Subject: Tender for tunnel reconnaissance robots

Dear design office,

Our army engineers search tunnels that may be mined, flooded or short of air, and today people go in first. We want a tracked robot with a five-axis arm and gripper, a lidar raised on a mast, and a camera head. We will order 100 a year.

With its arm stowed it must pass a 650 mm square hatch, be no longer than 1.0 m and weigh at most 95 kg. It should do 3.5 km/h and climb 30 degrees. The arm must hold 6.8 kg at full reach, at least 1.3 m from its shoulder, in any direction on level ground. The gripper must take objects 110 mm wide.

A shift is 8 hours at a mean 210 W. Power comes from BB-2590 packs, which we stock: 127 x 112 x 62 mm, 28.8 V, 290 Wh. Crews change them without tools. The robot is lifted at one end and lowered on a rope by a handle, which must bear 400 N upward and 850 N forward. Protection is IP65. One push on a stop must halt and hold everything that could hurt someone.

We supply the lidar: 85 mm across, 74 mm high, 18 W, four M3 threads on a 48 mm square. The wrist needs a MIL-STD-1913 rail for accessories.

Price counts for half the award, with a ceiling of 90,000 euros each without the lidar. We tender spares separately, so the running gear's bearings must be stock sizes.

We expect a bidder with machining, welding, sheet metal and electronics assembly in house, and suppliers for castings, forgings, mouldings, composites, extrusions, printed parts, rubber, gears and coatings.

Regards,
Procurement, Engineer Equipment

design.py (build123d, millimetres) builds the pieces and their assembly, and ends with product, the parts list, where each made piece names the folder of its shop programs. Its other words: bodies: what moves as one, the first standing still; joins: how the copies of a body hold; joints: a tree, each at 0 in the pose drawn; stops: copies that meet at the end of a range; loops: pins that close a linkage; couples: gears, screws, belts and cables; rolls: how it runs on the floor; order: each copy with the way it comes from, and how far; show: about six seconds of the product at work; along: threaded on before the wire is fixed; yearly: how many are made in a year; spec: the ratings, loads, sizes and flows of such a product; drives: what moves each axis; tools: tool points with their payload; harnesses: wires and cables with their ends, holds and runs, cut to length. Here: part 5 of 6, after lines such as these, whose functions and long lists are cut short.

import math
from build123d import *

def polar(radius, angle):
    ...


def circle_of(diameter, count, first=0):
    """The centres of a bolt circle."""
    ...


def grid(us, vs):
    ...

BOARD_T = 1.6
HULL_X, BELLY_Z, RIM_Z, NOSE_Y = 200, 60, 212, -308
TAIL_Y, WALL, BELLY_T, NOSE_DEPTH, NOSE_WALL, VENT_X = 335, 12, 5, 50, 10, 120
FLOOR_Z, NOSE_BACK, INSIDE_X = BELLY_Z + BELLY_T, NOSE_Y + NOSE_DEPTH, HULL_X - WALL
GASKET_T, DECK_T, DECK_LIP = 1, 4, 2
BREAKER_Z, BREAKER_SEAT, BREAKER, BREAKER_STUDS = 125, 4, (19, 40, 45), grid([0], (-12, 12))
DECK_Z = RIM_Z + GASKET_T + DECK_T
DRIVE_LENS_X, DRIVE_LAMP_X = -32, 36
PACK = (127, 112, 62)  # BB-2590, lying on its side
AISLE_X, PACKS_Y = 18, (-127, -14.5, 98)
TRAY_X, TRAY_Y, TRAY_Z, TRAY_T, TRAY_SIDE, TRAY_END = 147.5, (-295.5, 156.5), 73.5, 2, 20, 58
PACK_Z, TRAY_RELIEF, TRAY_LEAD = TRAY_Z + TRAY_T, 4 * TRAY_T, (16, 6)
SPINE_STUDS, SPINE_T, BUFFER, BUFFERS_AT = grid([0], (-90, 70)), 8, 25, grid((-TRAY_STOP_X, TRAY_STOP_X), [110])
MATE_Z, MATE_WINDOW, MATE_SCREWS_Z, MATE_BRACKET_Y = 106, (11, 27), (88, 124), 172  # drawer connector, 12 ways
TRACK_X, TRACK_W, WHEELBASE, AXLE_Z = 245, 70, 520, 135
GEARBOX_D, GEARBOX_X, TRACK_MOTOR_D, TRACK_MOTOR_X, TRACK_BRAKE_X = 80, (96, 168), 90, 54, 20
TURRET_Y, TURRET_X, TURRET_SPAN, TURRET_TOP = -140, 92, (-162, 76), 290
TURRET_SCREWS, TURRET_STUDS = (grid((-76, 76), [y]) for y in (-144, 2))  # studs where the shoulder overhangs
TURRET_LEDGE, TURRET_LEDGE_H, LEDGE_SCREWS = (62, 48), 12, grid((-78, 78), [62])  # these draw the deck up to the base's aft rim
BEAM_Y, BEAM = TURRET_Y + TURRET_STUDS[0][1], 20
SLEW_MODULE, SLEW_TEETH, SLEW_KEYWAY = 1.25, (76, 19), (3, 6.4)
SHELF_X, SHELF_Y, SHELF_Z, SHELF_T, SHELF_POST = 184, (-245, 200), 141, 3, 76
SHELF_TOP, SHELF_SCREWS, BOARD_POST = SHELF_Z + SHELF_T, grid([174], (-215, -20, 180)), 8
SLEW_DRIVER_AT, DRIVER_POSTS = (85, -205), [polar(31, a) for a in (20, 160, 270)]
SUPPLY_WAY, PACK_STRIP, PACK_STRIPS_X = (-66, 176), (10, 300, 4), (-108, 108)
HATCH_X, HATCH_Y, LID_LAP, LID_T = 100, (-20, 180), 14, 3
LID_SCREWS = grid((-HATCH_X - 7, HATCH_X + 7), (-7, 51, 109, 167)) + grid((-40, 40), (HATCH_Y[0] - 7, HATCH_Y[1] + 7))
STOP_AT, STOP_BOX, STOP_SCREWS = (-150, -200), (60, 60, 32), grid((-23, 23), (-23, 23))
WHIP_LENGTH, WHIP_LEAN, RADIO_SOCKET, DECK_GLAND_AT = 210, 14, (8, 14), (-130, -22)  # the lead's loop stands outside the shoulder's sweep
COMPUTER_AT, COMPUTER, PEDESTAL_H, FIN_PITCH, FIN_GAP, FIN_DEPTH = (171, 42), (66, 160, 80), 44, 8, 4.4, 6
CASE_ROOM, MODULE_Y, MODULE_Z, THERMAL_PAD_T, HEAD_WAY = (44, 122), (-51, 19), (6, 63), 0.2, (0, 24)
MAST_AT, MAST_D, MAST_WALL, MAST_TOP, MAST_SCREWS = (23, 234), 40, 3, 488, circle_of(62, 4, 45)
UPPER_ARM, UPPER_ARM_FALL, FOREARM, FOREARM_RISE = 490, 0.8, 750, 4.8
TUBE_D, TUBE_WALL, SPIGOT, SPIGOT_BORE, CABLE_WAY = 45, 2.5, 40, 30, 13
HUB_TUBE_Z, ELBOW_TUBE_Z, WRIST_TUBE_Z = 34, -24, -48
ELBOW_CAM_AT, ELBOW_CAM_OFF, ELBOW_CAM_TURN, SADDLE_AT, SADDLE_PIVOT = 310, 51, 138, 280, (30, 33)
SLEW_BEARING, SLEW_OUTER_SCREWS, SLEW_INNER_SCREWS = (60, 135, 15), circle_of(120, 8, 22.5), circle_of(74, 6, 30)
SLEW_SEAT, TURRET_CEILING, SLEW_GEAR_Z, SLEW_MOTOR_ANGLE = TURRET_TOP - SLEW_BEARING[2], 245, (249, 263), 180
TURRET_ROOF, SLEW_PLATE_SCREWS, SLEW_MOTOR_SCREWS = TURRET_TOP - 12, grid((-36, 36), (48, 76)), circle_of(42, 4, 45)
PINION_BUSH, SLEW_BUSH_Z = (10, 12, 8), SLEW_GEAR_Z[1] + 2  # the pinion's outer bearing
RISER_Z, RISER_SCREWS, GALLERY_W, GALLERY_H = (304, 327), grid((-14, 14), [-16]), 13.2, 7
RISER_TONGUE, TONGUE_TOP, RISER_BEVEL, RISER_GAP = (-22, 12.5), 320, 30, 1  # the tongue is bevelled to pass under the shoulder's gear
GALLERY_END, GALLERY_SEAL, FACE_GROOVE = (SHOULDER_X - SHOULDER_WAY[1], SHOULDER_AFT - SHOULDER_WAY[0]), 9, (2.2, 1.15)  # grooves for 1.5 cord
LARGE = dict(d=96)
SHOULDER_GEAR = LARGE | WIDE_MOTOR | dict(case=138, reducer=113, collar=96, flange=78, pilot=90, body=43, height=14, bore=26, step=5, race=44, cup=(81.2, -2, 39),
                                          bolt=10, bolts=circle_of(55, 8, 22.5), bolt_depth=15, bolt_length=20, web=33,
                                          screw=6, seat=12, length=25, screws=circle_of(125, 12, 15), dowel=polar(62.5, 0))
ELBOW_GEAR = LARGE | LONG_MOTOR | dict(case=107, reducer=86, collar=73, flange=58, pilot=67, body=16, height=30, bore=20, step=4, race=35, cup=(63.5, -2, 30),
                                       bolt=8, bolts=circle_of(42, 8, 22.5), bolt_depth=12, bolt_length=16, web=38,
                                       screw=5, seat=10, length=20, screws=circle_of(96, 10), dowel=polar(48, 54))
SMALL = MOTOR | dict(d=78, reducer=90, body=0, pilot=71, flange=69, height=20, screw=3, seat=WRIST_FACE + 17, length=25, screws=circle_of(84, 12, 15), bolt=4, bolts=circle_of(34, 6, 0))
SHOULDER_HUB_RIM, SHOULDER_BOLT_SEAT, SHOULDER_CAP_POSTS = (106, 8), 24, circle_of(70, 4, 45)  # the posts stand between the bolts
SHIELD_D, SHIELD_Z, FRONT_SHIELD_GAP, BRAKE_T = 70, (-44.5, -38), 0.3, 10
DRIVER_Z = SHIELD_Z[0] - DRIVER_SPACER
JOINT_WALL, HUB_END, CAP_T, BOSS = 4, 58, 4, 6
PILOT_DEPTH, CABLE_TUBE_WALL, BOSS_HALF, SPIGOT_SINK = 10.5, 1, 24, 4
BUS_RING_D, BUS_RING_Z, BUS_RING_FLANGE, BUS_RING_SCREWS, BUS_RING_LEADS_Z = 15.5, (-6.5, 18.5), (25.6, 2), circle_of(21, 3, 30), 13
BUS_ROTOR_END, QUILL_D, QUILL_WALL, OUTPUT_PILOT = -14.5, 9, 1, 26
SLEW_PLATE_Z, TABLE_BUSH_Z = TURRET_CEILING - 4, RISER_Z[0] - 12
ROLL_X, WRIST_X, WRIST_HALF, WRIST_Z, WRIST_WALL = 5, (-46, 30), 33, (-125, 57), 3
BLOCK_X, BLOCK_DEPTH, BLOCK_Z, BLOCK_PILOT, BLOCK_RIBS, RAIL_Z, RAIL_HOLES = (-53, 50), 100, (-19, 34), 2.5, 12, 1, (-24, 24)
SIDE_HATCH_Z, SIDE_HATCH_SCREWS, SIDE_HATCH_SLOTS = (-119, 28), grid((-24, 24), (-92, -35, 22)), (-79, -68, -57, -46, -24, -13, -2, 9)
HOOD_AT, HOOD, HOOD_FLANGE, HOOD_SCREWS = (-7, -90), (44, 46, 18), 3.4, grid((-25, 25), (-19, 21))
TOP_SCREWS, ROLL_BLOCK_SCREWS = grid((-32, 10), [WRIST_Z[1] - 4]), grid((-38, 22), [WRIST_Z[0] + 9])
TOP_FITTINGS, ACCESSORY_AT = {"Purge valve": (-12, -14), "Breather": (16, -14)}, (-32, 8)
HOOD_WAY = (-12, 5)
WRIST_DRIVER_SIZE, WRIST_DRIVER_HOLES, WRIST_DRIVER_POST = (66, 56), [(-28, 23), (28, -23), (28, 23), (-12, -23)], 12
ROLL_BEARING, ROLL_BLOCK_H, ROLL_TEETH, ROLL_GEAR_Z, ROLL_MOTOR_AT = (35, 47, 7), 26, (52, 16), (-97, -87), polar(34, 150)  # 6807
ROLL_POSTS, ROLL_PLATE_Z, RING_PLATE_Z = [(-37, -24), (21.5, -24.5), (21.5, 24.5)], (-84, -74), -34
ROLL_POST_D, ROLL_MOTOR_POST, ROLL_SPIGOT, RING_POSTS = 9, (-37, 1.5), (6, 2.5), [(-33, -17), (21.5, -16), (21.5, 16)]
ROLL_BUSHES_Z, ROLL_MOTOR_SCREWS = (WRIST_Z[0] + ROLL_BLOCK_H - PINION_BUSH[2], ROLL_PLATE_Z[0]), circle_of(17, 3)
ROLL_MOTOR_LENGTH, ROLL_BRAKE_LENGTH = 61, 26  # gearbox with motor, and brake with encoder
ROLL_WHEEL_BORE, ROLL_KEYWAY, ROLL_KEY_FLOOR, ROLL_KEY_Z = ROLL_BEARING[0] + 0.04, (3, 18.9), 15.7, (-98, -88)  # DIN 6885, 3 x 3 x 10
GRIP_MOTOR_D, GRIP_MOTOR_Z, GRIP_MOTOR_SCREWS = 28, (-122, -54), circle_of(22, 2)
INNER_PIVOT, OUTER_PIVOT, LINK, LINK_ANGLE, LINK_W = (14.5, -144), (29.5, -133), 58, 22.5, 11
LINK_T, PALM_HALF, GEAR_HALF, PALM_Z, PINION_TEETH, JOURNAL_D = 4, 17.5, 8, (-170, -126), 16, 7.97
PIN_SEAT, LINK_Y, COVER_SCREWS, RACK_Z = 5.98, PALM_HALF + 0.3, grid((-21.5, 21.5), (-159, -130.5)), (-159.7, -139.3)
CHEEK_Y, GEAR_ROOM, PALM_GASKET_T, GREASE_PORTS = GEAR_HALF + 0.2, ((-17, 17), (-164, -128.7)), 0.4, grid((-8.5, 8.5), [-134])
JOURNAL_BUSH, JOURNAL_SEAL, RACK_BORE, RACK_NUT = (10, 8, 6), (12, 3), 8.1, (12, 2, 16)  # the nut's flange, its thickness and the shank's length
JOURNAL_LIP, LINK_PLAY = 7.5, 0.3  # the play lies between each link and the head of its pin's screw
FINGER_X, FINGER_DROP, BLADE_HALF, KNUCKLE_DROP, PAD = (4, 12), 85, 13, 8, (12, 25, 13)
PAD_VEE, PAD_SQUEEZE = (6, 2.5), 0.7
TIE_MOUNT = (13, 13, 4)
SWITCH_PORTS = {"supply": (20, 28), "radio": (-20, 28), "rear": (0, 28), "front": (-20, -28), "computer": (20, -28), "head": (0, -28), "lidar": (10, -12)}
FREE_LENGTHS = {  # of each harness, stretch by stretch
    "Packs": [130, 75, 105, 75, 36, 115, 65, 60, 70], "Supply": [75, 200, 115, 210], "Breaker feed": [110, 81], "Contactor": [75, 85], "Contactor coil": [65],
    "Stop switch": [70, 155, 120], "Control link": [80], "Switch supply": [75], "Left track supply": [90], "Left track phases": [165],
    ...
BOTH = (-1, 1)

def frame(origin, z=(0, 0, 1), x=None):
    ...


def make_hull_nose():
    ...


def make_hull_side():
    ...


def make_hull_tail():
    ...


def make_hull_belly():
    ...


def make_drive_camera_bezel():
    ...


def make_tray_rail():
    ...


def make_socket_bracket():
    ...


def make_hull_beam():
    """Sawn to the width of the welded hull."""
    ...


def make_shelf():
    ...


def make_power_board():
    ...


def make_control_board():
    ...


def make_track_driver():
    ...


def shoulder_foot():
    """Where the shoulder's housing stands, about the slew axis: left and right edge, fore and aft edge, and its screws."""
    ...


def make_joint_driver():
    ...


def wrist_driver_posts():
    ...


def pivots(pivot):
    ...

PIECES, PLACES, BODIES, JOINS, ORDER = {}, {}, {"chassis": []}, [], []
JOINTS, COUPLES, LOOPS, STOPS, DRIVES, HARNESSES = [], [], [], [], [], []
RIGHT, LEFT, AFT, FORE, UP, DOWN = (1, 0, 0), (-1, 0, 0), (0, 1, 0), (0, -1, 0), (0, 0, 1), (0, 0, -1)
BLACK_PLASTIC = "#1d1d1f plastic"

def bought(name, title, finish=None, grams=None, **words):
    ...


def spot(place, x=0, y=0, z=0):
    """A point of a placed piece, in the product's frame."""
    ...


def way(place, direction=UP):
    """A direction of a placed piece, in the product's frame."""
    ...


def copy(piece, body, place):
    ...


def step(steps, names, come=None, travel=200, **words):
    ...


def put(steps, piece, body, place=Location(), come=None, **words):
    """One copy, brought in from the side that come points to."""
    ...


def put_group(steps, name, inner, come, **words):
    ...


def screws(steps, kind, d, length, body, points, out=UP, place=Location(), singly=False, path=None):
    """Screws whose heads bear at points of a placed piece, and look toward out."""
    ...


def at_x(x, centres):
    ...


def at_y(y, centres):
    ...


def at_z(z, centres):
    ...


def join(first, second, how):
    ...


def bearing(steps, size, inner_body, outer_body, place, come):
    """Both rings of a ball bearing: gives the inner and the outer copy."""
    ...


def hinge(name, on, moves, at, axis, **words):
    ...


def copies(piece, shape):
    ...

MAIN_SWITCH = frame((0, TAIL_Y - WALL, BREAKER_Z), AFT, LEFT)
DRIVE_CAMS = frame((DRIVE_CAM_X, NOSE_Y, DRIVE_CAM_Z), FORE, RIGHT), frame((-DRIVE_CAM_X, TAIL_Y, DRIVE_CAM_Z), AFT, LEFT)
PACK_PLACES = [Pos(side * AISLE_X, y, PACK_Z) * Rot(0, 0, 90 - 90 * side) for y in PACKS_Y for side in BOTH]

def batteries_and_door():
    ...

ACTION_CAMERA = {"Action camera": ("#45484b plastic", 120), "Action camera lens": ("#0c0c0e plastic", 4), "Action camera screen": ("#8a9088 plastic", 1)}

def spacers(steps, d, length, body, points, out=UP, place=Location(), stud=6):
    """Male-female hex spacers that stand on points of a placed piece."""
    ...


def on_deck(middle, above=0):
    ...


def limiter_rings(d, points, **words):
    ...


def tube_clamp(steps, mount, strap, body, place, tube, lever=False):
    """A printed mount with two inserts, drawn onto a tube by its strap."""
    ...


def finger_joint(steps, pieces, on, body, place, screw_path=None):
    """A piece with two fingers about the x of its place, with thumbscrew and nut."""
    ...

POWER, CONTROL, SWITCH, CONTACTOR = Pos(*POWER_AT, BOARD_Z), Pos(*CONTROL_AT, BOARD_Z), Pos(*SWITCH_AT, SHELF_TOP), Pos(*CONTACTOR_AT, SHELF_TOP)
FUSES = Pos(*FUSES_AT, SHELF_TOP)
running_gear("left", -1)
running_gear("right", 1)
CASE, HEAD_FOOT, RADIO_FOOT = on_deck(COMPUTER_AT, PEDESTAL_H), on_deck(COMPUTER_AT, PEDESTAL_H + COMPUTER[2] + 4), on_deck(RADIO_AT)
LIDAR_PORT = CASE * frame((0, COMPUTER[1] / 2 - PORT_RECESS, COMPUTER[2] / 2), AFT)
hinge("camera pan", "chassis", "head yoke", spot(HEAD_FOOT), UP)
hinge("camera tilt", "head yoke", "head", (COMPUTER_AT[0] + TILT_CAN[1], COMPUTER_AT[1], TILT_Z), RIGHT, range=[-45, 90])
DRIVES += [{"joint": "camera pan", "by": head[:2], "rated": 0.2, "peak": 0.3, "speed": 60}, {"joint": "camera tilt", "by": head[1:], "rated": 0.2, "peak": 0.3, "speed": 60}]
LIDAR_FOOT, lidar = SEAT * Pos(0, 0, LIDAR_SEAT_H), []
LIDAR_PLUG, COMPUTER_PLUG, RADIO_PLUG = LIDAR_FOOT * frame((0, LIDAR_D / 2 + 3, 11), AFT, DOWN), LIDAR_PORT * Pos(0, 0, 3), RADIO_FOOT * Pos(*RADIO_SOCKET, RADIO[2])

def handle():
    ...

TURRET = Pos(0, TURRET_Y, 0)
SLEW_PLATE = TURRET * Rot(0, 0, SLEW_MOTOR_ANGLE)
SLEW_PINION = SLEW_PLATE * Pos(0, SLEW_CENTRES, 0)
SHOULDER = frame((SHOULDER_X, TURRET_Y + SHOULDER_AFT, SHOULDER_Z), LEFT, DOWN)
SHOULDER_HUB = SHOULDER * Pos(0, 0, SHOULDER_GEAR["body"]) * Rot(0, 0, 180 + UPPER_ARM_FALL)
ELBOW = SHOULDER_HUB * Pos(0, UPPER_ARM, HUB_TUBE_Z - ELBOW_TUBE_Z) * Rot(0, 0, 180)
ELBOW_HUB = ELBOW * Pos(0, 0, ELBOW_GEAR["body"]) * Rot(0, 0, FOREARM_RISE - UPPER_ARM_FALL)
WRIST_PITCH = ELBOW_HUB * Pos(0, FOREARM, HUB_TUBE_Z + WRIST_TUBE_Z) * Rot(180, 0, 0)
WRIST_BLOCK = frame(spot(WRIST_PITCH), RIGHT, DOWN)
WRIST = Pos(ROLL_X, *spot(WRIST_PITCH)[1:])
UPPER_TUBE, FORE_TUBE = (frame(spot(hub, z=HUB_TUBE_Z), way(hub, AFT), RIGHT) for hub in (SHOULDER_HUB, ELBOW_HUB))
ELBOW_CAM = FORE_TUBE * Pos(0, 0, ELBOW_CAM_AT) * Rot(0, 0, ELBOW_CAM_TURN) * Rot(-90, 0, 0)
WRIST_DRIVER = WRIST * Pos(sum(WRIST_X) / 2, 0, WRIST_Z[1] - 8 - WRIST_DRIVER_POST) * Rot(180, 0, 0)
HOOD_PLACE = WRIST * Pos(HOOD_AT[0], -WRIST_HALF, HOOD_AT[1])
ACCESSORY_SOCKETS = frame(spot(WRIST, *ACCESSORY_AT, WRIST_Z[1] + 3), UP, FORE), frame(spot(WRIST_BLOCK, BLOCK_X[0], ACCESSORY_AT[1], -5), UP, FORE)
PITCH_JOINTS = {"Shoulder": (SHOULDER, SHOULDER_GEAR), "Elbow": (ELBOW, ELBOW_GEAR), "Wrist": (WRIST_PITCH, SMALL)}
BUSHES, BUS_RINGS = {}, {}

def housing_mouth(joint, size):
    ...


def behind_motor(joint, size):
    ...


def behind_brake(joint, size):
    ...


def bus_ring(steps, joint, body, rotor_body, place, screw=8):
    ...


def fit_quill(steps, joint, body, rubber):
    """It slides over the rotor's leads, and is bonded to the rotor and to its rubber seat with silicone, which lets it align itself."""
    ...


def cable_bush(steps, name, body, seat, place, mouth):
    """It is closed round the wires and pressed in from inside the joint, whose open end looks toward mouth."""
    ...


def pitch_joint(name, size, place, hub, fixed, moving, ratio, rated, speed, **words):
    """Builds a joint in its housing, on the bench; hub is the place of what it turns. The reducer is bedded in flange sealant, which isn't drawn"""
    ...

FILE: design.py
def close_with_cap(steps, size, body, place, piece=None, posts=DRIVER_POSTS):
    kind, bench = "Large" if size is LARGE else "Small", []
    cap = put(bench, piece or f"{kind} cap", body, place)
    put(bench, f"{kind} O-ring", body, place * Pos(0, 0, -2.5 if size is LARGE else 0.6), way(place, DOWN), travel=10)
    put_group(steps, cap.lower(), bench, way(place), travel=20)
    screws(steps, "Sealing button", 2.5, 10, body, at_z(CAP_T, posts), place=place)


def arm_link(name, parent, joint, hub, line, length, far, next_joint, next_housing):
    """Hub, tube and the next joint are bonded in a jig, over a draw cord. It pulls the bus through the open ways, as an old bus pulls in a new one."""
    bench, along = [], way(line)
    piece, seal, mouth, screw = ("Shoulder hub", "Shoulder seal", HUB_TUBE_Z - BOSS_HALF, 8) if joint == "Shoulder" else ("Joint hub", "Large seal", 1, 6)
    near = put(bench, piece, name, hub)
    join(put(bench, seal, name, hub * Pos(0, 0, mouth), way(hub, DOWN)), near, "press")
    bus_ring(bench, joint, name, parent, hub * Pos(0, 0, PITCH_JOINTS[joint][1]["web"]), screw)
    tube = put(bench, f"{name.capitalize()} tube", name, line, along)
    put_group(bench, next_housing.lower(), next_joint, along)
    join(tube, near, "glue")
    join(tube, next_housing, "glue")
    pins = LARGE["d"] / 2 + BOSS + SPIGOT / 2, length - far["d"] / 2 - BOSS - SPIGOT / 2
    for side in BOTH:
        screws(bench, "Button", 5, 8, name, at_y(side * TUBE_D / 2, grid([0], pins)), (0, side, 0), line)
    cable_bush(bench, f"{name} hub", name, near, hub * frame((0, LARGE["d"] / 2 - 1, HUB_TUBE_Z + 7.5), AFT), way(hub))
    return bench, tube


def bolt_on(name, bench, hub, parent, joint):
    """A link goes onto the reducer of the joint before it; then both ends of that joint are closed."""
    size = PITCH_JOINTS[joint][1]
    web = size["web"]
    way_in, seat, cap, posts = (26, SHOULDER_BOLT_SEAT, "Shoulder cap", SHOULDER_CAP_POSTS) if size is SHOULDER_GEAR else (32, web, "Large cap", DRIVER_POSTS)
    put_group(ORDER, name, bench, None, path=[(-way_in, 0, 0), (0, 0, 400)])
    screws(ORDER, "Alloy cap", size["bolt"], size["bolt_length"], name, at_z(seat, size["bolts"]), place=hub)
    spacers(ORDER, 2.5, HUB_END - web, name, at_z(web, posts), place=hub)
    close_with_cap(ORDER, LARGE, name, hub * Pos(0, 0, HUB_END), cap, posts)
    fit_quill(ORDER, joint, parent, f"Quill grommet-{list(PITCH_JOINTS).index(joint) + 1}")
    close_with_cap(ORDER, LARGE, parent, housing_mouth(*PITCH_JOINTS[joint]))


def turret():
    bench, on_table, drive, meshed = [], [], [], SLEW_PINION * Rot(0, 0, 90)
    base = put(bench, "Turret base", "chassis", TURRET)
    join(put(bench, "Pinion bush", "chassis", SLEW_PINION * Pos(0, 0, SLEW_BUSH_Z), UP), base, "press")
    step(bench, [copy(f"Slew bearing {part}", body, TURRET * Pos(0, 0, SLEW_SEAT)) for part, body in (("outer", "chassis"), ("inner", "turret"))], UP)
    screws(bench, "Cap", 6, 20, "chassis", at_z(TURRET_TOP - 6.5, SLEW_OUTER_SCREWS), place=TURRET)
    table = put(on_table, "Turntable", "turret", TURRET)
    bush = put(on_table, "Quill bush", "turret", TURRET * Pos(0, 0, TABLE_BUSH_Z), UP)
    join(bush, table, "press")
    put(on_table, "Gallery O-ring", "turret", TURRET * Pos(0, 0, RISER_Z[0] + 0.6), UP)
    put(on_table, "Shoulder riser", "turret", TURRET, UP)
    screws(on_table, "Cap", 4, 30, "turret", at_z(TONGUE_TOP, RISER_SCREWS), place=TURRET)
    put(on_table, "Foot O-ring", "turret", TURRET * Pos(*GALLERY_END, RISER_Z[1] - 0.6), UP)
    shoulder, _ = pitch_joint("Shoulder", SHOULDER_GEAR, SHOULDER, SHOULDER_HUB, "turret", "upper arm", -160, 200, 20, axis=RIGHT, range=[0, 180],
                              after={"elbow": 180 - FOREARM_RISE, "wrist": 90 + FOREARM_RISE})
    put_group(on_table, "shoulder", shoulder, UP)
    screws(on_table, "Cap", 6, 40, "turret", at_z(RISER_Z[0] - 6.5, shoulder_foot()[3]), DOWN, TURRET)
    put_group(bench, "turntable", on_table, UP)
    wheel = put(bench, "Slew wheel", "turret", TURRET, DOWN)
    screws(bench, "Cap", 6, 45, "turret", at_z(SLEW_GEAR_Z[0] + 7, SLEW_INNER_SCREWS), DOWN, TURRET)
    put(drive, "Slew motor plate", "chassis", SLEW_PLATE)
    motor = step(drive, [copy("Slew motor", "chassis", SLEW_PINION), copy("Slew motor shaft", "slew pinion", meshed)], DOWN)
    screws(drive, "Button", 4, 12, "chassis", at_z(TURRET_CEILING, SLEW_MOTOR_SCREWS), place=SLEW_PINION)
    pinion = put(drive, "Slew pinion", "slew pinion", meshed, UP)
    join(pinion, motor[1], "glue")  # keyed, and set in retaining compound
    bus_ring(drive, "Turret", "chassis", "turret", SLEW_PLATE * Pos(0, 0, SLEW_PLATE_Z) * Rot(0, 180, 0) * Rot(0, 0, -120))
    fit_quill(drive, "Turret", "turret", bush)
    put_group(bench, "slew drive", drive, DOWN)
    screws(bench, "Cap", 4, 12, "chassis", at_z(TURRET_CEILING - 4, SLEW_PLATE_SCREWS), DOWN, SLEW_PLATE)
    screws(bench, "Set", 8, 50, "chassis", at_z(DECK_Z - 34, TURRET_STUDS), DOWN, TURRET)
    put_group(ORDER, "turret", bench, UP)
    screws(ORDER, "Cap", 8, 80, "chassis", at_z(TURRET_ROOF, TURRET_SCREWS), place=TURRET)
    screws(ORDER, "Cap", 4, 16, "chassis", at_z(DECK_Z + TURRET_LEDGE_H, LEDGE_SCREWS), place=TURRET, path=[(0, 0, 20), (0, 56, 0), (0, 0, 400)])
    step(ORDER, [copy("Turret nut", "chassis", TURRET * frame(point, DOWN)) for point in at_z(RIM_Z - BEAM, TURRET_STUDS)], path=[(0, 0, -10), (0, 150, 0), (0, 200, 400)])
    hinge("turret", "chassis", "turret", spot(TURRET, z=TURRET_TOP), UP, range=[-180, 180], after={"elbow": 90, "shoulder": 80})
    hinge("slew pinion", "chassis", "slew pinion", spot(SLEW_PINION, z=SLEW_GEAR_Z[0]), UP)
    COUPLES.append({"follows": "slew pinion", "drive": "turret", "ratio": -SLEW_TEETH[0] / SLEW_TEETH[1], "between": [pinion, wheel]})
    DRIVES.append({"joint": "turret", "by": motor, "rated": 60, "peak": 90, "speed": 30, "brake": True})

def arm():
    inner, housing = pitch_joint("Elbow", ELBOW_GEAR, ELBOW, ELBOW_HUB, "upper arm", "forearm", -160, 110, 25, axis=LEFT, range=[0, 270])
    bench, _ = arm_link("upper arm", "turret", "Shoulder", SHOULDER_HUB, UPPER_TUBE, UPPER_ARM, LARGE, inner, housing)
    cable_bush(bench, "elbow housing", "upper arm", housing, ELBOW * frame((0, LARGE["d"] / 2 - 1, ELBOW_TUBE_Z - 7), AFT), way(ELBOW, DOWN))
    bolt_on("upper arm", bench, SHOULDER_HUB, "turret", "Shoulder")

    inner, housing = pitch_joint("Wrist", SMALL, WRIST_PITCH, WRIST_BLOCK, "forearm", "wrist", 161, 35, 40, axis=LEFT,
                                 range=[90 + FOREARM_RISE - 110, 90 + FOREARM_RISE + 110], after={"elbow": 45})
    bench, tube = arm_link("forearm", "upper arm", "Elbow", ELBOW_HUB, FORE_TUBE, FOREARM, SMALL, inner, housing)
    cable_bush(bench, "wrist housing", "forearm", housing, WRIST_PITCH * frame((0, SMALL["d"] / 2 - 1, WRIST_TUBE_Z - 3), AFT), way(WRIST_PITCH, DOWN))
    join(put(bench, "Lead bush", "forearm", ELBOW_CAM * Pos(0, 0, TUBE_D / 2 - 0.4), way(ELBOW_CAM), travel=10), tube, "press")
    shell = tube_clamp(bench, "Elbow camera shell", "Tube strap", "forearm", ELBOW_CAM, tube)
    join(put(bench, "Elbow camera", "forearm", ELBOW_CAM * frame((0, -24, ELBOW_CAM_OFF), FORE), way(FORE_TUBE), travel=50), shell, "glue")
    saddle = FORE_TUBE * Pos(0, 0, SADDLE_AT) * Rot(-90, 0, 0)
    tube_clamp(bench, "Camera saddle", "Tube strap", "forearm", saddle, tube)
    finger_joint(bench, ACTION_CAMERA, "forearm", "forearm", frame(spot(saddle, SADDLE_PIVOT[0], 0, SADDLE_PIVOT[1]), UP, LEFT))
    wrist(bench)
    fit_quill(bench, "Wrist", "forearm", "Quill grommet-3")
    close_with_cap(bench, SMALL, "forearm", housing_mouth(WRIST_PITCH, SMALL))
    bolt_on("forearm", bench, ELBOW_HUB, "upper arm", "Elbow")


def gripper():
    """The lead screw draws the rack up; its two pinions swing the inner links, and the outer links keep the fingers parallel."""
    bench, nutted, lined = [], [], []

    def line_journals(steps, seat, out):
        for x, z in pivots(INNER_PIVOT):
            for piece, y in (("Journal bush", CHEEK_Y), ("Journal seal", PALM_HALF - JOURNAL_SEAL[1])):
                join(put(steps, piece, "hand", WRIST * frame((x, out[1] * y, z), out), out, travel=20), seat, "press")

    palm = put(bench, "Palm", "hand", WRIST)
    line_journals(bench, palm, AFT)
    rack, nut = put(nutted, "Grip rack", "rack", WRIST), put(nutted, "Rack nut", "rack", WRIST, DOWN)
    join(nut, rack, "glue")  # retaining compound
    put_group(bench, "rack", nutted, FORE)
    motor = step(bench, [copy("Grip motor", "hand", WRIST), copy("Grip lead screw", "lead screw", WRIST)], UP)
    screws(bench, "Alloy cap", 3, 12, "hand", at_z(GEAR_ROOM[1][1], GRIP_MOTOR_SCREWS), DOWN, WRIST, path=[(0, 0, -14), (0, -40, 0)])
    screws(bench, "Sealing button", 5, 6, "hand", at_z(PALM_Z[0], GRIP_MOTOR_SCREWS), DOWN, WRIST)
    cranks = {name: [WRIST * frame((side * x, 0, z), FORE, (side * polar(1, LINK_ANGLE)[0], 0, -polar(1, LINK_ANGLE)[1])) for x, z in (INNER_PIVOT, OUTER_PIVOT)]
              for name, side in (("left", -1), ("right", 1))}
    pinions = {name: put(bench, "Finger pinion", f"{name} inner links", inner, FORE) for name, (inner, _) in cranks.items()}
    put(bench, "Palm gasket", "hand", WRIST, FORE)
    cover = put(lined, "Palm cover", "hand", WRIST)
    line_journals(lined, cover, FORE)
    put_group(bench, "palm cover", lined, FORE)
    screws(bench, "Button", 3, 16, "hand", at_y(2 - PALM_HALF, COVER_SCREWS), FORE, WRIST)
    screws(bench, "Sealing button", 2.5, 6, "hand", at_y(-PALM_HALF, GREASE_PORTS), FORE, WRIST)
    for (name, (inner, outer)), side in zip(cranks.items(), BOTH):
        tip, driving, guiding, axis, on_finger = f"{name} finger", f"{name} inner links", f"{name} outer links", (0, side, 0), []
        pin = put(bench, "Link pin", "hand", outer, FORE)
        join(pin, palm, "press")
        join(pin, cover, "press")
        place = Pos(*spot(inner, LINK)) * Rot(0, 0, 90 - 90 * side)
        finger = put(on_finger, "Finger", tip, place)
        join(put(on_finger, "Finger pad", tip, place, (-side, 0, 0)), finger, "glue")
        for crank in (inner, outer):
            join(put(on_finger, "Link pin", tip, crank * Pos(LINK, 0, 0), FORE), finger, "press")
        for face in BOTH:
            for piece, body, crank in (("Inner link", driving, inner), ("Outer link", guiding, outer)):
                put(bench, piece, body, crank * Pos(0, 0, face * (LINK_Y + LINK_T / 2)), (0, -face, 0))
            if face < 0:
                put_group(bench, tip, on_finger, FORE)
            end, out = face * (LINK_Y + LINK_T), (0, 0, face)
            screws(bench, "Button", 4, 8, driving, [(0, 0, end)], out, inner)
            for body, crank, along in (("hand", outer, 0), (tip, outer, LINK), (tip, inner, LINK)):
                screws(bench, "Button", 4, 8, body, [(along, 0, end + face * LINK_PLAY)], out, crank)
        hinge(driving, "hand", driving, spot(inner), axis)
        hinge(guiding, "hand", guiding, spot(outer), axis)
        hinge(tip, driving, tip, spot(inner, LINK), axis)
        LOOPS.append({"between": [guiding, tip], "at": spot(outer, LINK), "axis": axis})
        COUPLES.append({"follows": driving, "drive": "grip", "ratio": math.degrees(2 / PINION_TEETH), "between": [pinions[name], rack]})
    shut = math.acos((PAD[0] - PAD_SQUEEZE - FINGER_X[0] - INNER_PIVOT[0]) / LINK) - math.radians(LINK_ANGLE)
    JOINTS.append({"name": "grip", "type": "slide", "on": "hand", "moves": "rack", "at": spot(WRIST, z=INNER_PIVOT[1]), "axis": UP,
                   "range": [-1.8, round(shut * PINION_TEETH / 2, 1)], "after": {"elbow": 45}})
    return bench, palm, nut, motor


def roll_unit():
    bench, drive, low = [], [], WRIST_Z[0]
    block = put(bench, "Roll block", "wrist", WRIST)
    first = bearing(bench, 6807, "hand", "wrist", WRIST * Pos(0, 0, low), DOWN)
    hand, palm, nut, grip = gripper()
    put_group(bench, "gripper", hand, DOWN)  # a tube through the block backs the inner ring
    second = bearing(bench, 6807, "hand", "wrist", WRIST * Pos(0, 0, low + ROLL_BLOCK_H - ROLL_BEARING[2]), UP)  # pressed by both rings at once
    for inner, outer in (first, second):
        join(inner, palm, "press")
        join(outer, block, "press")
    keyed = WRIST * Rot(0, 0, -90)
    join(put(bench, "Roll key", "hand", keyed * Pos(ROLL_KEY_FLOOR, 0, ROLL_KEY_Z[0]), FORE), palm, "press")
    wheel = put(bench, "Roll wheel", "hand", keyed, UP)
    join(put(bench, "Circlip", "hand", WRIST * Pos(0, 0, ROLL_GEAR_Z[1]), UP), palm, "snap")
    bearing_angle = math.degrees(math.atan2(ROLL_MOTOR_AT[1], ROLL_MOTOR_AT[0]))
    place = WRIST * Pos(*ROLL_MOTOR_AT)
    meshed = place * Rot(0, 0, (bearing_angle * sum(ROLL_TEETH) + 180) / ROLL_TEETH[1])
    carrier = put(drive, "Roll motor plate", "wrist", WRIST)
    for steps, seat, z, come in zip((bench, drive), (block, carrier), ROLL_BUSHES_Z, (UP, DOWN)):
        join(put(steps, "Pinion bush", "wrist", place * Pos(0, 0, z), come), seat, "press")
    pinion = put(bench, "Roll pinion", "roll pinion", meshed, UP)
    motor = step(drive, [copy("Roll motor", "wrist", place), copy("Roll motor shaft", "roll pinion", meshed)], UP)
    screws(drive, "Cap", 2.5, 16, "wrist", at_z(ROLL_PLATE_Z[0], ROLL_MOTOR_SCREWS), DOWN, place)
    put_group(bench, "roll drive", drive, UP)
    screws(bench, "Cap", 3, 16, "wrist", at_z(ROLL_PLATE_Z[1], [*ROLL_POSTS, ROLL_MOTOR_POST]), place=WRIST)
    spacers(bench, 3, RING_PLATE_Z - ROLL_PLATE_Z[1], "wrist", at_z(ROLL_PLATE_Z[1], RING_POSTS), place=WRIST, stud=8)
    put(bench, "Slip ring plate", "wrist", WRIST * Pos(0, 0, RING_PLATE_Z), UP)
    top = WRIST * Pos(0, 0, RING_PLATE_Z + 3)
    screws(bench, "Cap", 3, 8, "wrist", at_z(0, RING_POSTS), place=top)
    step(bench, [copy("Slip ring", "wrist", top), copy("Slip ring rotor", "hand", top)], UP)
    screws(bench, "Cap", 2.5, 6, "wrist", at_z(2, circle_of(20, 3)), place=top)
    hinge("wrist roll", "wrist", "hand", spot(WRIST, z=low), UP, after={"elbow": 45})
    hinge("roll pinion", "wrist", "roll pinion", spot(place, z=ROLL_GEAR_Z[0]), UP)
    hinge("lead screw", "hand", "lead screw", spot(WRIST, z=GRIP_MOTOR_Z[0]), UP)
    COUPLES.append({"follows": "roll pinion", "drive": "wrist roll", "ratio": -ROLL_TEETH[0] / ROLL_TEETH[1], "between": [pinion, wheel]})
    COUPLES.append({"follows": "lead screw", "drive": "grip", "ratio": -360, "between": [grip[1], nut]})
    DRIVES.append({"joint": "wrist roll", "by": motor, "rated": 15, "peak": 19, "speed": 90, "brake": True})  # 5.1 and 6.4 N m at the pinion, with its losses
    DRIVES.append({"joint": "grip", "by": grip, "rated": 1800, "peak": 3600, "speed": 4})  # the driver's 2.4 A limit: 250 N at each pad, which the screw holds
    return bench


def wrist(steps):
    """Block, top, hatch, hood and roll block are bedded on the case in silicone sealant, which isn't drawn"""
    bench = []
    block = put(bench, "Wrist block", "wrist", WRIST_BLOCK)
    join(put(bench, "Small seal", "wrist", WRIST_BLOCK * Pos(0, 0, BLOCK_Z[0]), LEFT), block, "press")
    bus_ring(bench, "Wrist", "wrist", "forearm", WRIST_BLOCK * Pos(0, 0, BLOCK_Z[1] + BLOCK_PILOT) * Rot(0, 0, 120))
    rail = WRIST_BLOCK * frame((0, -BLOCK_DEPTH / 2, RAIL_Z), FORE, RIGHT)
    put(bench, "Wrist rail", "wrist", rail, FORE)
    screws(bench, "Button", 4, 10, "wrist", at_z(4, grid(RAIL_HOLES, [0])), place=rail)
    put_group(steps, "wrist block", bench, RIGHT, travel=60)
    case = put(steps, "Wrist case", "wrist", WRIST, RIGHT, travel=40)
    join(put(steps, "Lead bush", "wrist", HOOD_PLACE * frame(at_y(0, [HOOD_WAY])[0], FORE), FORE, travel=10), case, "press")
    screws(steps, "Alloy cap", SMALL["bolt"], 25, "wrist", at_z(BLOCK_Z[1] + WRIST_WALL, SMALL["bolts"]), place=WRIST_BLOCK)
    put_group(steps, "roll unit", roll_unit(), DOWN, travel=112)
    for side in BOTH:
        screws(steps, "Sealing button", 3, 10, "wrist", at_y(side * WRIST_HALF, ROLL_BLOCK_SCREWS), (0, side, 0), WRIST)
    bench = []
    hood = put(bench, "Camera hood", "wrist", HOOD_PLACE)
    join(put(bench, "Gripper camera", "wrist", HOOD_PLACE, AFT), hood, "glue")
    put_group(steps, "gripper camera", bench, FORE)
    screws(steps, "Cap", 2.5, 6, "wrist", at_y(-HOOD_FLANGE, HOOD_SCREWS), FORE, HOOD_PLACE)
    bench = []
    put(bench, "Wrist top", "wrist", WRIST)
    put(bench, "Panel socket", "wrist", ACCESSORY_SOCKETS[0], UP)
    for post in wrist_driver_posts():
        put(bench, "Spacer M2.5x12", "wrist", WRIST * Pos(*post, WRIST_Z[1] - 8 - WRIST_DRIVER_POST), DOWN)
    screws(bench, "Sealing button", 2.5, 16, "wrist", at_z(WRIST_Z[1] + 3, wrist_driver_posts()), place=WRIST)
    for piece, at in TOP_FITTINGS.items():
        put(bench, piece, "wrist", WRIST * Pos(*at, WRIST_Z[1] + 3), UP)
    put(bench, "Wrist driver", "wrist", WRIST_DRIVER, DOWN)
    screws(bench, "Cap", 2.5, 6, "wrist", at_z(BOARD_T, WRIST_DRIVER_HOLES), place=WRIST_DRIVER)
    put_group(steps, "wrist top", bench, UP)
    screws(steps, "Sealing button", 3, 10, "wrist", at_y(WRIST_HALF, TOP_SCREWS), AFT, WRIST)
    put(steps, "Panel socket", "wrist", ACCESSORY_SOCKETS[1], UP)
    for place in ACCESSORY_SOCKETS:
        put(steps, "Angled plug", "wrist", place * Pos(0, 0, 3), UP)
    put(steps, "Wrist hatch", "wrist", WRIST, RIGHT)
    screws(steps, "Cap", 3, 10, "wrist", at_x(WRIST_X[1] + 7, SIDE_HATCH_SCREWS), RIGHT, WRIST)


turret()
PAST_THE_HEAD = [(0, 0, 100), (-55, 5, 0), (0, 0, 120), (0, -15, 0), (0, 0, 200)]
put(ORDER, "Lid gasket", "chassis", path=PAST_THE_HEAD)
limiter_rings(4, at_z(DECK_Z, LID_SCREWS), path=PAST_THE_HEAD)
put(ORDER, "Lid", "chassis", path=PAST_THE_HEAD)
screws(ORDER, "Sealing button", 4, 8, "chassis", at_z(DECK_Z + GASKET_T + LID_T, LID_SCREWS), singly=True)
arm()
batteries_and_door()
handle()


# ---------------------------------------------------------------- Electrics
# Rails
#   PACK1 to PACK6, 28.8 V: six BB-2590 packs, changed as a set; each cuts off too much charge or discharge by itself (Packs, Supply).
#   VPACK the packs in parallel, each behind a 7.5 A fuse in the fuse block (Breaker feed).
#   VBAT  VPACK behind the main switch, which is also its 40 A circuit breaker (Supply).
#   VMOT  VBAT behind the contactor, 40 A (Contactor), fused as VLEFT and VRIGHT, 20 A each, and the arm's VBUS, 10 A. GO precharges it through 15 ohm,
#         and a comparator frees the coil only within 8% of VBAT, so the contacts make 40 A at most. The controller gives up after half a second.
#   VBUS  two AWG20 wires and two contacts a pole. Shoulder and elbow lift the rated load at full speed on 9 A; the controller keeps all axes to 10 A.
#   VBRAKE, VCAM: VBUS behind 1 A fuses on each arm driver, for its brake and its camera.
#   VAUX  VBAT fused at 5 A: the network switch, whose fused ports feed radio, lidar, camera head, drive cameras and lamps.
#   GOLEFT, GORIGHT: VAUX behind stop switch and watchdog, fused at 1 A each, for a track's brake and gate drivers (Control link, track CAN).
#   +12V, 3 A, for the computer and +5V, 0.5 A, for control board and inertial unit: made from VAUX on the power board.
# Loads
#   Track motors, their Hall sensors, encoders and brakes: one track driver each (track phases, track sensors), on CAN (track CAN).
#   Slew motor, its sensors and brake: joint driver 1 (Slew motor).
#   Shoulder, elbow and wrist motors, their Hall sensors and brakes: joint drivers 2 to 4 (motor), which carry the output's angle sensor.
#   Roll motor with its sensors and brake, grip motor with its Hall sensors: the wrist driver, which measures and limits both currents (Roll motor, Slip ring, Grip motor).
#   The arm's bus of VBUS and twisted pairs for CAN and 10BASE-T1S runs from driver to driver. It crosses turret, shoulder, elbow and wrist by a slip ring
#   each (feed, bus), so no wire twists; the T1S pair loops through the elbow camera.
#   Lidar and computer have four pairs each to the switch, for gigabit Ethernet (Lidar, Lidar socket, Computer).
#   Stop switch and watchdog drop the contactor, the precharge and both GO rails, so the track brakes close even while the motors generate. GO also holds a
#   transistor in VBUS, so the arm loses its supply and brakes even if the contactor has welded. The control board reads GO and halts the arm's drivers.
#   The camera head stays live with computer and radio, so that the operator can look round; its servos stall before they could hurt a finger.

bought("Tie mount", "adhesive cable tie mount 13x13", BLACK_PLASTIC, 0.5, material="PA6")
SIGNAL, PHASE_COLOURS = "AWG26 silicone", ("yellow", "green", "blue")
ETHERNET = [("TXP", "orange"), ("TXN", "white"), ("RXP", "green"), ("RXN", "grey")]
GIGABIT = [(f"D{lane}{pole}", stripe + colour) for lane, colour in zip("ABCD", ("orange", "green", "blue", "brown")) for pole, stripe in (("P", "white-"), ("N", ""))]
CAN_PAIR, T1_PAIR = [("CANH", "yellow"), ("CANL", "green")], [("T1P", "blue"), ("T1N", "white")]
CAN_PINS, T1_PINS = (3, 7), (4, 8)


def pair(plus, amps, minus="GND"):
    return [(plus, "red", amps), (minus, "black", amps)]


def phases(amps, prefix=""):
    return [(prefix + phase, colour, amps) for phase, colour in zip("UVW", PHASE_COLOURS)]


def halls(prefix="HALL"):
    return pair("+3V3", 0.05) + [(prefix + phase, colour) for phase, colour in zip("ABC", ("white", "grey", "violet"))]


def wires(start, end, nets, size=SIGNAL, start_pins=range(1, 13), end_pins=range(1, 13)):
    """A wire for each (net, colour, amps), from pin 1 onward unless the pins are given."""
    return [[net, f"{start}.{a}", f"{end}.{b}", f"{size} {colour}", *(amps or [0.02])] for (net, colour, *amps), a, b in zip(nets, start_pins, end_pins)]


def cable(kind, d, start, end, nets, start_pins, end_pins):
    return {"kind": kind, "d": d, "from": start, "to": end, "cores": [[net, str(a), str(b), colour, 0.02] for (net, colour), a, b in zip(nets, start_pins, end_pins)]}


def data_pair(start, end, nets, start_pins, end_pins):
    return cable("2x0.09 PTFE twisted pair robot cable", 1.8, start, end, nets, start_pins, end_pins)


def gigabit(start, end, start_pins=range(3, 11), end_pins=range(3, 11)):
    return cable("8x0.08 slim Cat6 cable of four twisted pairs", 3.6, start, end, GIGABIT, start_pins, end_pins)


def bus(amps, camera=None):
    """The wires and data pairs from one driver to the next; the T1S pair goes in and out of a camera on the way."""
    stretches = [("from", camera, T1_PINS, (3, 4)), (camera, "to", (5, 6), T1_PINS)] if camera else [("from", "to", T1_PINS, T1_PINS)]
    supply = [wire for pins in ((1, 5), (2, 6)) for wire in wires("from", "to", pair("VBUS", amps / 2), "AWG20 silicone", pins, pins)]
    return {"wiring": supply + (wires("feed", camera, pair("VCAM", 0.06), "AWG28 silicone") if camera else []),
            "cables": [data_pair("from", "to", CAN_PAIR, CAN_PINS, CAN_PINS), *[data_pair(a, b, T1_PAIR, *pins) for a, b, *pins in stretches]]}


def socket(board, ref, **words):
    return {"board": board if "-" in board else f"{board}-1", "ref": ref, **words}


def lead(unit, at, out, place=Location(), by="lead", row=None, **words):
    return {"on": unit, "by": by, "at": spot(place, *at), "out": way(place, Vector(out).normalized()), **({"row": way(place, row)} if row else {}), **words}


def port(name, by="JST GH 8"):
    return lead("Network switch-1", (*SWITCH_PORTS[name], 16), UP, SWITCH, by, RIGHT, keyed="label")


def tie(x, y, along, bundle, on="Shelf-1", z=SHELF_TOP, body="chassis", after=None):
    """Sticks a tie mount on a copy, right after that copy or a later one is put, and gives the hold."""
    def after_the_copy(steps):
        for k, each in enumerate(steps):
            if (after or on) in each.get("put", ()):
                return steps.insert(k + 1, {"put": [mount], "from": UP, "travel": 200})
            after_the_copy(each.get("steps", []))

    mount = copy("Tie mount", body, frame((x, y, z), UP, along))
    after_the_copy(ORDER)
    join(mount, on, "glue")
    return {"tie": mount, "at": [x, y, z + TIE_MOUNT[2] + bundle / 2], "along": along}


def harness(name, after, ends, runs, wiring=(), holds=None, **words):
    lengths = iter(FREE_LENGTHS[name])

    def measured(via):
        return [item for stop in via[:-1] for item in ([stop, next(lengths)] if isinstance(stop, str) else [stop])] + via[-1:]

    runs = [measured(run) if isinstance(run, list) else run | {"via": measured(run["via"])} for run in runs]
    HARNESSES.append({"name": name, "after": after, "ends": ends, "holds": holds or {}, "runs": runs, "wires": list(wiring), **words})


def twisted(*via):
    return {"via": list(via), "cover": "twisted"}


def braided(*via):
    return {"via": list(via), "cover": "braid"}


def supply_wiring():
    packs = {f"pack{k}": lead(f"Battery plug-{k}", spot(place, -4, 28, PACK[2] / 2 + 12), UP, row=RIGHT) for k, place in enumerate(PACK_PLACES, 1)}
    ties = {name: tie(0, y, AFT, d, "Tray spine-1", PACK_Z + SPINE_T, "tray") for name, y, d in (("first", PACKS_Y[0] + 77, 6), ("second", PACKS_Y[2] - 50, 8))}
    harness("Packs", "@pack 6", packs | {"plug": lead("Tray plug-1", (0, TRAY_Y[1] - 6, MATE_Z), FORE, by="solder", row=UP, pitch=2.2)},
            [["pack1", "first"], ["pack2", "first", "second", "fork", "plug"], ["pack3", "second"], ["pack4", "second"], ["pack5", "fork"], ["pack6", [4, PACKS_Y[2], 124], "fork"]],
            [wire for k in range(1, 7) for wire in wires(f"pack{k}", "plug", pair(f"PACK{k}", 6.7), "AWG18 silicone", end_pins=(k + 6, k))],
            ties | {"fork": {"at": [0, PACKS_Y[2] + 17, MATE_Z], "along": AFT}})
    line, load = (lead("Main switch-1", (0, v, -BREAKER[2]), (0, v, 0), MAIN_SWITCH, "ring M5", DOWN) for _, v in BREAKER_STUDS)
    ends = {"tray": lead("Tray socket-1", (0, MATE_BRACKET_Y + 10, MATE_Z), AFT, by="solder", row=UP, pitch=2.2), "board": socket("Power board", "J1"),
            "fuses": lead("Fuse block-1", (-8, 0, -6), DOWN, FUSES, row=AFT), "load": load}
    harness("Supply", "Fuse block-1", ends,
            [braided("tray", "floor", [*SUPPLY_WAY, SHELF_Z - 10], [*SUPPLY_WAY, SHELF_Z + 25], "board"), braided("tray", [35, 210, 98], "fuses"),
             braided("load", [0, 240, 190], [-35, 185, 198], "board")],
            wires("tray", "board", [("GND", "black", 6.7)] * 6, "AWG18 silicone")
            + wires("tray", "fuses", [(f"PACK{k}", "red", 6.7) for k in range(1, 7)], "AWG18 silicone", range(7, 13))
            + wires("load", "board", [("VBAT", "red", 6.7)] * 6, "AWG18 silicone", [1] * 6, range(7, 13)),
            {"floor": tie(-40, 218, LEFT, 8, "Hull belly-1", FLOOR_Z, after="Vent-1")})
    harness("Breaker feed", "Fuse block-1", {"fuses": lead("Fuse block-1", (11, 0, -6), DOWN, FUSES), "line": line}, [["fuses", "floor", "line"]],
            wires("fuses", "line", [("VPACK", "red", 40)], "10 mm2 silicone"), {"floor": tie(45, 235, LEFT, 7, "Hull belly-1", FLOOR_Z, after="Vent-1")})
    studs = {name: lead("Contactor-1", (x, 0, 30), (x, -4, 0), CONTACTOR, "ring M5", UP) for name, x in (("in", -12), ("out", 12))}
    harness("Contactor", "Hull beam-1", studs | {"board": socket("Power board", "J2")}, [["board", "in"], ["board", "out"]],
            wires("board", "in", [("VBAT", "red", 8)] * 5, "AWG16 silicone", end_pins=[1] * 5)
            + wires("board", "out", [("VMOT", "orange", 8)] * 5, "AWG16 silicone", range(6, 11), [1] * 5))
    harness("Contactor coil", "Hull beam-1", {"board": socket("Power board", "J10"), "coil": lead("Contactor-1", (23, -6, 22), RIGHT, CONTACTOR)},
            [twisted("board", "coil")], wires("board", "coil", pair("VCOIL", 0.15, "COIL"), "AWG24 silicone"))
    harness("Stop switch", "Stop switch-1", {"board": socket("Power board", "J9"), "stop": lead("Stop switch-1", (0, 0, -24), DOWN, on_deck(STOP_AT, STOP_BOX[2]))},
            [twisted("board", "aft", "fore", [*STOP_AT, 200], "stop")], wires("board", "stop", pair("VAUX", 1, "STOP"), "AWG22 silicone"),
            {"aft": tie(-45, -35, FORE, 3.2), "fore": tie(-95, -160, LEFT, 3.2)})
    harness("Control link", "Hull beam-1", {"from": socket("Power board", "J6"), "to": socket("Control board", "J1")}, [twisted("from", "to")],
            wires("from", "to", pair("+5V", 0.2) + CAN_PAIR + [("RUN", "white"), ("VOLTS", "grey"), ("GOLEFT", "orange", 0.45), ("GORIGHT", "violet", 0.45)]))
    harness("Switch supply", "Hull beam-1", {"from": socket("Power board", "J8"), "to": port("supply", "Micro-Fit 2x2")}, [twisted("from", "to")],
            wires("from", "to", pair("VAUX", 2.2) + T1_PAIR[::-1], "AWG22 silicone"))


def track_wiring(name, side, number):
    driver, motor, done, slant = f"Track driver-{number}", f"Track motor-{number}", "@right side frame", (0, -1, 1)

    def on_motor(x, radius, angle, out, row):
        """All leads leave well inside the motor's diameter, so that they pass the hull's bore with it."""
        y, z = polar(radius, angle)
        return lead(motor, (side * x, WHEELBASE / 2 + y, AXLE_Z + z), out, row=row)

    harness(f"{name} track supply", done, {"from": socket("Power board", f"J{2 + number}"), "to": socket(driver, "J1", keyed="gender")}, [["from", "to"]],
            wires("from", "to", pair(f"V{name.upper()}>VBUS", 15)[::-1], "AWG12 silicone"))
    harness(f"{name} track phases", done, {"driver": socket(driver, "J2"), "motor": on_motor(TRACK_MOTOR_X, 38, 100, (-side, 0, 0), AFT)},
            [["driver", [side * 110, 215, 188], [side * 55, 245, 198], "motor"]],
            wires("driver", "motor", phases(15)[::-1], "AWG16 silicone"))
    harness(f"{name} track sensors", done, {"motor": on_motor(42, 29, 135, slant, RIGHT), "sensors": socket(driver, "J3"), "brake": socket(driver, "J4")},
            [["motor", "fork", "sensors"], ["fork", "brake"]],
            wires("motor", "sensors", halls() + [("ENCA", "brown"), ("ENCB", "orange")]) + wires("motor", "brake", pair("GO", 0.4, "BRAKE"), "AWG24 silicone", (8, 9)),
            {"fork": {"at": [side * 115, 180, 192], "along": FORE}})
    harness(f"{name} track CAN", done, {"from": socket("Control board", f"J{1 + number}"), "to": socket(driver, "J5")}, [twisted("from", "tie", "to")],
            wires("from", "to", [(f"GO{name.upper()}>GO", "orange", 0.45), *CAN_PAIR, ("GND", "black")]), {"tie": tie(side * 95, 25, AFT, 2.8)})

def payload_wiring():
    powered = pair("VAUX", 0.7) + ETHERNET
    for number, (name, place, ties, run) in enumerate((
        ("front", DRIVE_CAMS[0], {"near": tie(30, -170, AFT, 3.8), "far": tie(-85, -135, LEFT, 3.8)}, twisted("fork", "near", "far", "port")),
        ("rear", DRIVE_CAMS[1], {"near": tie(-174, 150, FORE, 3.8), "far": tie(-174, 35, FORE, 3.8)}, twisted("fork", [-120, 225, 195], "near", "far", "port")),
    ), 1):
        ends = {unit: lead(f"Drive {unit}-{number}", (x, 0, -WALL - 2), DOWN, place, f"JST GH {pins}", RIGHT)
                for unit, x, pins in (("camera", DRIVE_LENS_X, 6), ("lamp", DRIVE_LAMP_X, 2))}
        harness(f"{name.title()} drive camera", "@right side frame", ends | {"port": port(name)}, [twisted("camera", "fork"), twisted("lamp", "fork"), run],
                wires("port", "camera", powered) + wires("port", "lamp", pair("LAMP", 0.15), start_pins=(7, 8)),
                ties | {"fork": {"at": spot(place, z=-58), "along": way(place, DOWN)}})

    ends = {"module": lead("Computer module-1", (0, -24, MODULE_Z[0]), DOWN, CASE, "Micro-Fit 2x3", RIGHT),
            "network": lead("Computer module-1", (0, -10, MODULE_Z[0]), DOWN, CASE, "JST GH 8", RIGHT),
            "camera": lead("Head base-1", (*HEAD_WAY, 0), DOWN, HEAD_FOOT, "JST GH 6", RIGHT),
            "power": socket("Power board", "J7"), "control": socket("Control board", "J4")}
    harness("Computer", "Lidar socket-1", ends | {"computer": port("computer", "JST GH 10"), "head": port("head")},
            [["module", "fork"], ["network", "fork"], ["camera", "fork"], braided("fork", "right", "middle", "left"), twisted("right", "aside", "power"), ["middle", "control"],
             twisted("left", "computer"), twisted("left", "head")],
            wires("power", "module", pair("+12V", 2.1), "AWG22 silicone")
            + wires("control", "module", [("GND", "black"), ("TX", "white"), ("RX", "grey")], end_pins=(3, 4, 5))
            + wires("head", "camera", powered),
            {"fork": {"at": spot(on_deck(COMPUTER_AT), 0, -18, -4), "along": DOWN}, "right": tie(115, -115, LEFT, 7), "middle": tie(80, -115, LEFT, 6), "left": tie(-50, -115, LEFT, 6),
             "aside": tie(78, -30, AFT, 3.2)}, cables=[gigabit("computer", "network", end_pins=range(1, 9))])
    harness("Lidar socket", "Lidar socket-1", {"socket": lead("Lidar socket-1", (0, 0, -7), DOWN, LIDAR_PORT), "port": port("lidar", "JST GH 10") | {"fitted_in_place": True}},
            [["socket", spot(CASE, 0, 36, 15), spot(CASE, 6, 0, -22), spot(CASE, 6, -16, -38), spot(CASE, 6, -19, -58), "right", "middle", "port"]],
            wires("port", "socket", pair("VAUX", 0.7)), {"right": tie(140, -132, LEFT, 4.8), "middle": tie(5, -132, LEFT, 4.8)}, cables=[gigabit("port", "socket")])

    def m12(on, plug, place, angled, by="M12 8", **words):
        return lead(on, *(((16, 0, 29), RIGHT) if angled else ((0, 0, 28), UP)), place, by, drawn=plug, **words)

    def outdoor_cable(start, end, kind="black Cat5e PUR cable"):
        return [{"kind": kind, "d": 6.5, "from": start, "to": end, "amps": 0.7}]

    ends = {"lidar": m12("Lidar base-1", "Lidar plug-1", LIDAR_PLUG, True, "push-pull 14"), "case": m12("Lidar socket-1", "Lidar lead plug-1", COMPUTER_PLUG, False, "M12 12")}
    harness("Lidar", "Straight plug-1", ends,
            [["lidar", "high", "low", [90, 266, 235], "deck", "case"]], cables=outdoor_cable("lidar", "case", "black Ouster sensor cable, Cat5e of four pairs and a supply pair"),
            holds={name: {"tie": "Mast tube-1", "at": [MAST_AT[0], MAST_AT[1] + MAST_D / 2 + 3.3, z], "along": DOWN} for name, z in (("high", 390), ("low", 300))}
            | {"deck": tie(150, 221, FORE, 6.5, "Deck-1", DECK_Z)})
    harness("Radio", "Straight plug-1", {"radio": m12("Radio-1", "Straight plug-1", RADIO_PLUG, False), "port": port("radio") | {"fitted_in_place": True}},
            [["radio", [-151, 1, 330], "gland", "port"]], cables=outdoor_cable("radio", "port"),
            holds={"gland": {"by": "Gland-1", "at": spot(on_deck(DECK_GLAND_AT), z=7), "along": DOWN}})
    harness("Inertial unit", "Straight plug-1", {"board": socket("Control board", "J5"), "unit": lead("Inertial unit-1", (0, 0, -16), DOWN, LIDAR_FOOT)},
            [twisted("unit", [*MAST_AT, DECK_Z], [60, 210, 185], "aft", "fore", [30, -20, 185], "board")],
            wires("board", "unit", pair("+5V", 0.1) + [("IMUTX", "white"), ("IMURX", "grey")]), {"aft": tie(84, 125, FORE, 2.8), "fore": tie(84, 45, FORE, 2.8)})
    loop = [m12(f"Panel socket-{k}", f"Angled plug-{k}", place * Pos(0, 0, 3), True) for k, place in enumerate(ACCESSORY_SOCKETS, 1)]
    harness("Accessory lead", "Angled plug-2", dict(zip(("live", "parked"), loop)), [["live", "parked"]], cables=outdoor_cable("live", "parked"))


def arm_wiring():
    def plug(*at):
        return socket(*at, fitted_in_place=True)

    def ring_stator(joint):
        stator, _, place = BUS_RINGS[joint]
        return lead(stator, (0, BUS_RING_D / 2, BUS_RING_LEADS_Z), AFT, place)

    def ring_rotor(joint):
        _, rotor, place = BUS_RINGS[joint]
        return lead(rotor, (0, 0, BUS_ROTOR_END), DOWN, place)

    def to_the_driver(joint):
        tail = behind_brake(*PITCH_JOINTS[joint])
        return [spot(tail, 4, 37, -40), spot(tail, 17, 31, -60)]

    harness("Arm supply", "Hull beam-1", {"from": plug("Power board", "J5"), "to": plug("Joint driver-1", "J2")}, [["from", "aft", [125, -120, 178], "fore", [105, -222, 175], "to"]],
            holds={"aft": tie(110, -40, FORE, 5.4), "fore": tie(130, -175, FORE, 5.4)}, **bus(10))
    harness("Slew motor", "@turret", {"motor": lead("Slew motor-1", (0, -20, TURRET_CEILING - 84), FORE, SLEW_PINION * Rot(0, 0, 135)),
                                      "power": socket("Joint driver-1", "J3"), "sensors": socket("Joint driver-1", "J4")},
            [["motor", "fork", "power"], ["fork", "sensors"]],
            wires("motor", "power", phases(3) + pair("VBRAKE", 0.25, "BRAKE"), "AWG22 silicone", end_pins=(1, 2, 5, 3, 4))
            + wires("motor", "sensors", halls() + [("ANGLE", "brown")], start_pins=range(6, 12)), {"fork": tie(0, -236, RIGHT, 5.6)})
    under_the_riser = [spot(TURRET, *point) for point in (*at_z(RISER_Z[0] + GALLERY_H / 2, grid((20, 60), [0])), (*GALLERY_END, RISER_Z[1] + 12))]
    harness("Turret feed", "@turret", {"from": plug("Joint driver-1", "J1"), "to": ring_stator("Turret")},
            [["from", spot(TURRET, 45, -60, 182), spot(TURRET, 32, -10, 224), "to"]], **bus(10))
    harness("Turret bus", "@slew drive", {"from": ring_rotor("Turret"), "to": plug("Joint driver-2", "J1")},
            [twisted("from", spot(TURRET, z=TABLE_BUSH_Z + 5), *under_the_riser, *to_the_driver("Shoulder"), "to")], **bus(10))
    for number, (joint, amps) in enumerate(zip(PITCH_JOINTS, (10, 6, 4)), 2):
        harness(f"{joint} feed", f"{joint} quill-1", {"from": plug(f"Joint driver-{number}", "J2"), "to": ring_rotor(joint)},
                [["from", spot(behind_brake(*PITCH_JOINTS[joint]), z=DRIVER_Z - BOARD_T), "to"]], **bus(amps))
    harness("Upper arm bus", "@elbow housing-1", {"from": ring_stator("Shoulder"), "to": plug("Joint driver-3", "J1")},
            [["from", "near"], braided("near", "far"), ["far", *to_the_driver("Elbow"), "to"]],
            holds={"near": BUSHES["upper arm hub"], "far": BUSHES["elbow housing"]}, **bus(10))
    camera = {"camera": lead("Elbow camera-1", (0, -24, ELBOW_CAM_OFF), AFT, ELBOW_CAM, "JST GH 6", RIGHT, fitted_in_place=True),
              "feed": socket("Joint driver-4", "J5", fitted_in_place=True)}
    harness("Forearm bus", "@wrist housing-1", {"from": ring_stator("Elbow"), "to": plug("Joint driver-4", "J1")} | camera,
            [["from", spot(ELBOW_HUB, 0, 25, ELBOW_GEAR["web"] + BUS_RING_LEADS_Z), "near"], braided("near", "tap", "far"), ["far", spot(WRIST_PITCH, 14, 27, -56), "to"],
             ["camera", spot(ELBOW_CAM, z=TUBE_D / 2), "tap"], ["far", spot(WRIST_PITCH, 8, 29, -70), "feed"]],
            holds={"near": BUSHES["forearm hub"], "far": BUSHES["wrist housing"], "tap": {"at": spot(FORE_TUBE, z=ELBOW_CAM_AT + 50), "along": way(FORE_TUBE)}},
            **bus(6, "camera"))
    harness("Wrist bus", "@gripper camera", {"from": ring_stator("Wrist"), "to": plug("Wrist driver", "J1")}, [["from", "to"]], **bus(4))
    for number, (name, amps, size) in enumerate((("Shoulder", 8.3, "AWG18"), ("Elbow", 5, "AWG20"), ("Wrist", 2.5, "AWG24")), 2):
        board, motor, joint = f"Joint driver-{number}", PITCH_JOINTS[name][1], behind_motor(*PITCH_JOINTS[name])
        winding, back = motor["leads"], motor["winding"][0]
        ends = {"driver": socket(board, "J3", fitted_in_place=True, after=board, **({"amps": 8.5} if size == "AWG18" else {})),  # contacts 43030-0038
                "stator": lead(f"{name} stator-1", (0, winding, back), DOWN, joint, row=RIGHT),
                "brake": lead(f"{name} brake-1", (*polar(motor["brake"] / 2, 125), SHIELD_Z[0] - BRAKE_T / 2), (*polar(1, 125), 0), joint, "solder")}
        harness(f"{name} motor", f"{name} brake-1", ends, [["stator", "driver"], ["brake", "driver"]],
                wires("stator", "driver", phases(amps), f"{size} silicone", end_pins=(1, 2, 5)) + wires("brake", "driver", pair("VBRAKE", 0.25, "BRAKE"), end_pins=(3, 4)))
        ends = {"driver": socket(board, "J4", fitted_in_place=True, after=board), "stator": lead(f"{name} stator-1", (*polar(winding, 112), back), DOWN, joint, row=RIGHT)}
        harness(f"{name} Hall sensors", f"{name} brake-1", ends, [["stator", spot(joint, -16, winding, DRIVER_Z), "driver"]], wires("stator", "driver", halls(), "AWG30 silicone"))

    ring = WRIST * Pos(0, 0, RING_PLATE_Z + 3)
    harness("Roll motor", "@gripper camera", {"driver": socket("Wrist driver", "J2"), "motor": lead("Roll motor-1", (8, 0, ROLL_PLATE_Z[1] + ROLL_MOTOR_LENGTH + 7), RIGHT, WRIST * Pos(*ROLL_MOTOR_AT))},
            [["driver", "motor"]], wires("driver", "motor", phases(1.6, "R") + halls("RH") + [("RANGLE", "brown")] + pair("VBRAKE", 0.1, "BRAKE")))
    harness("Slip ring", "@gripper camera", {"driver": socket("Wrist driver", "J3"), "ring": lead("Slip ring-1", (0, 0, 14), UP, ring)},
            [["driver", "ring"]], wires("driver", "ring", phases(1.2, "G") + halls("GH")))
    harness("Grip motor", "Slip ring-1", {"ring": lead("Slip ring rotor-1", (0, 0, -6), DOWN, ring), "motor": lead("Grip motor-1", (0, 0, GRIP_MOTOR_Z[1]), UP, WRIST, "solder")},
            [["ring", "motor"]], wires("ring", "motor", phases(1.2, "G") + halls("GH")))
    harness("Gripper camera", "@gripper camera", {"driver": socket("Wrist driver", "J4"), "camera": lead("Gripper camera-1", (-12, -8, -6), UP, HOOD_PLACE)},
            [twisted("camera", spot(HOOD_PLACE, -12, 1.5, 5), spot(HOOD_PLACE, -12, 8, 16), spot(HOOD_PLACE, -12, 8, 60), "driver")], wires("driver", "camera", pair("VCAM", 0.1) + T1_PAIR))
    harness("Accessory socket", "Wrist driver-1", {"driver": socket("Wrist driver", "J5"), "socket": lead("Panel socket-1", (0, 0, -7), DOWN, ACCESSORY_SOCKETS[0])},
            [["socket", spot(ACCESSORY_SOCKETS[0], z=-34), "driver"]], wires("driver", "socket", pair("VCAM", 0.8) + CAN_PAIR + T1_PAIR))


supply_wiring()
track_wiring("Left", -1, 1)
track_wiring("Right", 1, 2)
payload_wiring()
arm_wiring()


if __name__ == "__main__":
    assembly = Compound(children=[
        *copies("Hull belly", make_hull_belly()),  # Hull belly
        *copies("Hull nose", make_hull_nose()),  # Hull nose
        *copies("Hull tail", make_hull_tail()),  # Hull tail
        *copies("Hull side", make_hull_side()),  # Hull side
        *copies("Drive camera bezel", make_drive_camera_bezel()),  # Drive camera bezel
        *copies("Tray rail", make_tray_rail()),  # Tray rail
        *copies("Socket bracket", make_socket_bracket()),  # Socket bracket
        *copies("Shelf", make_shelf()),  # Shelf
        *copies("Power board", make_power_board()),  # Power board
        *copies("Control board", make_control_board()),  # Control board
        *copies("Joint driver", make_joint_driver()),  # Joint driver
        *copies("Track driver", make_track_driver()),  # Track driver
        *copies("Hull beam", make_hull_beam()),  # Hull beam
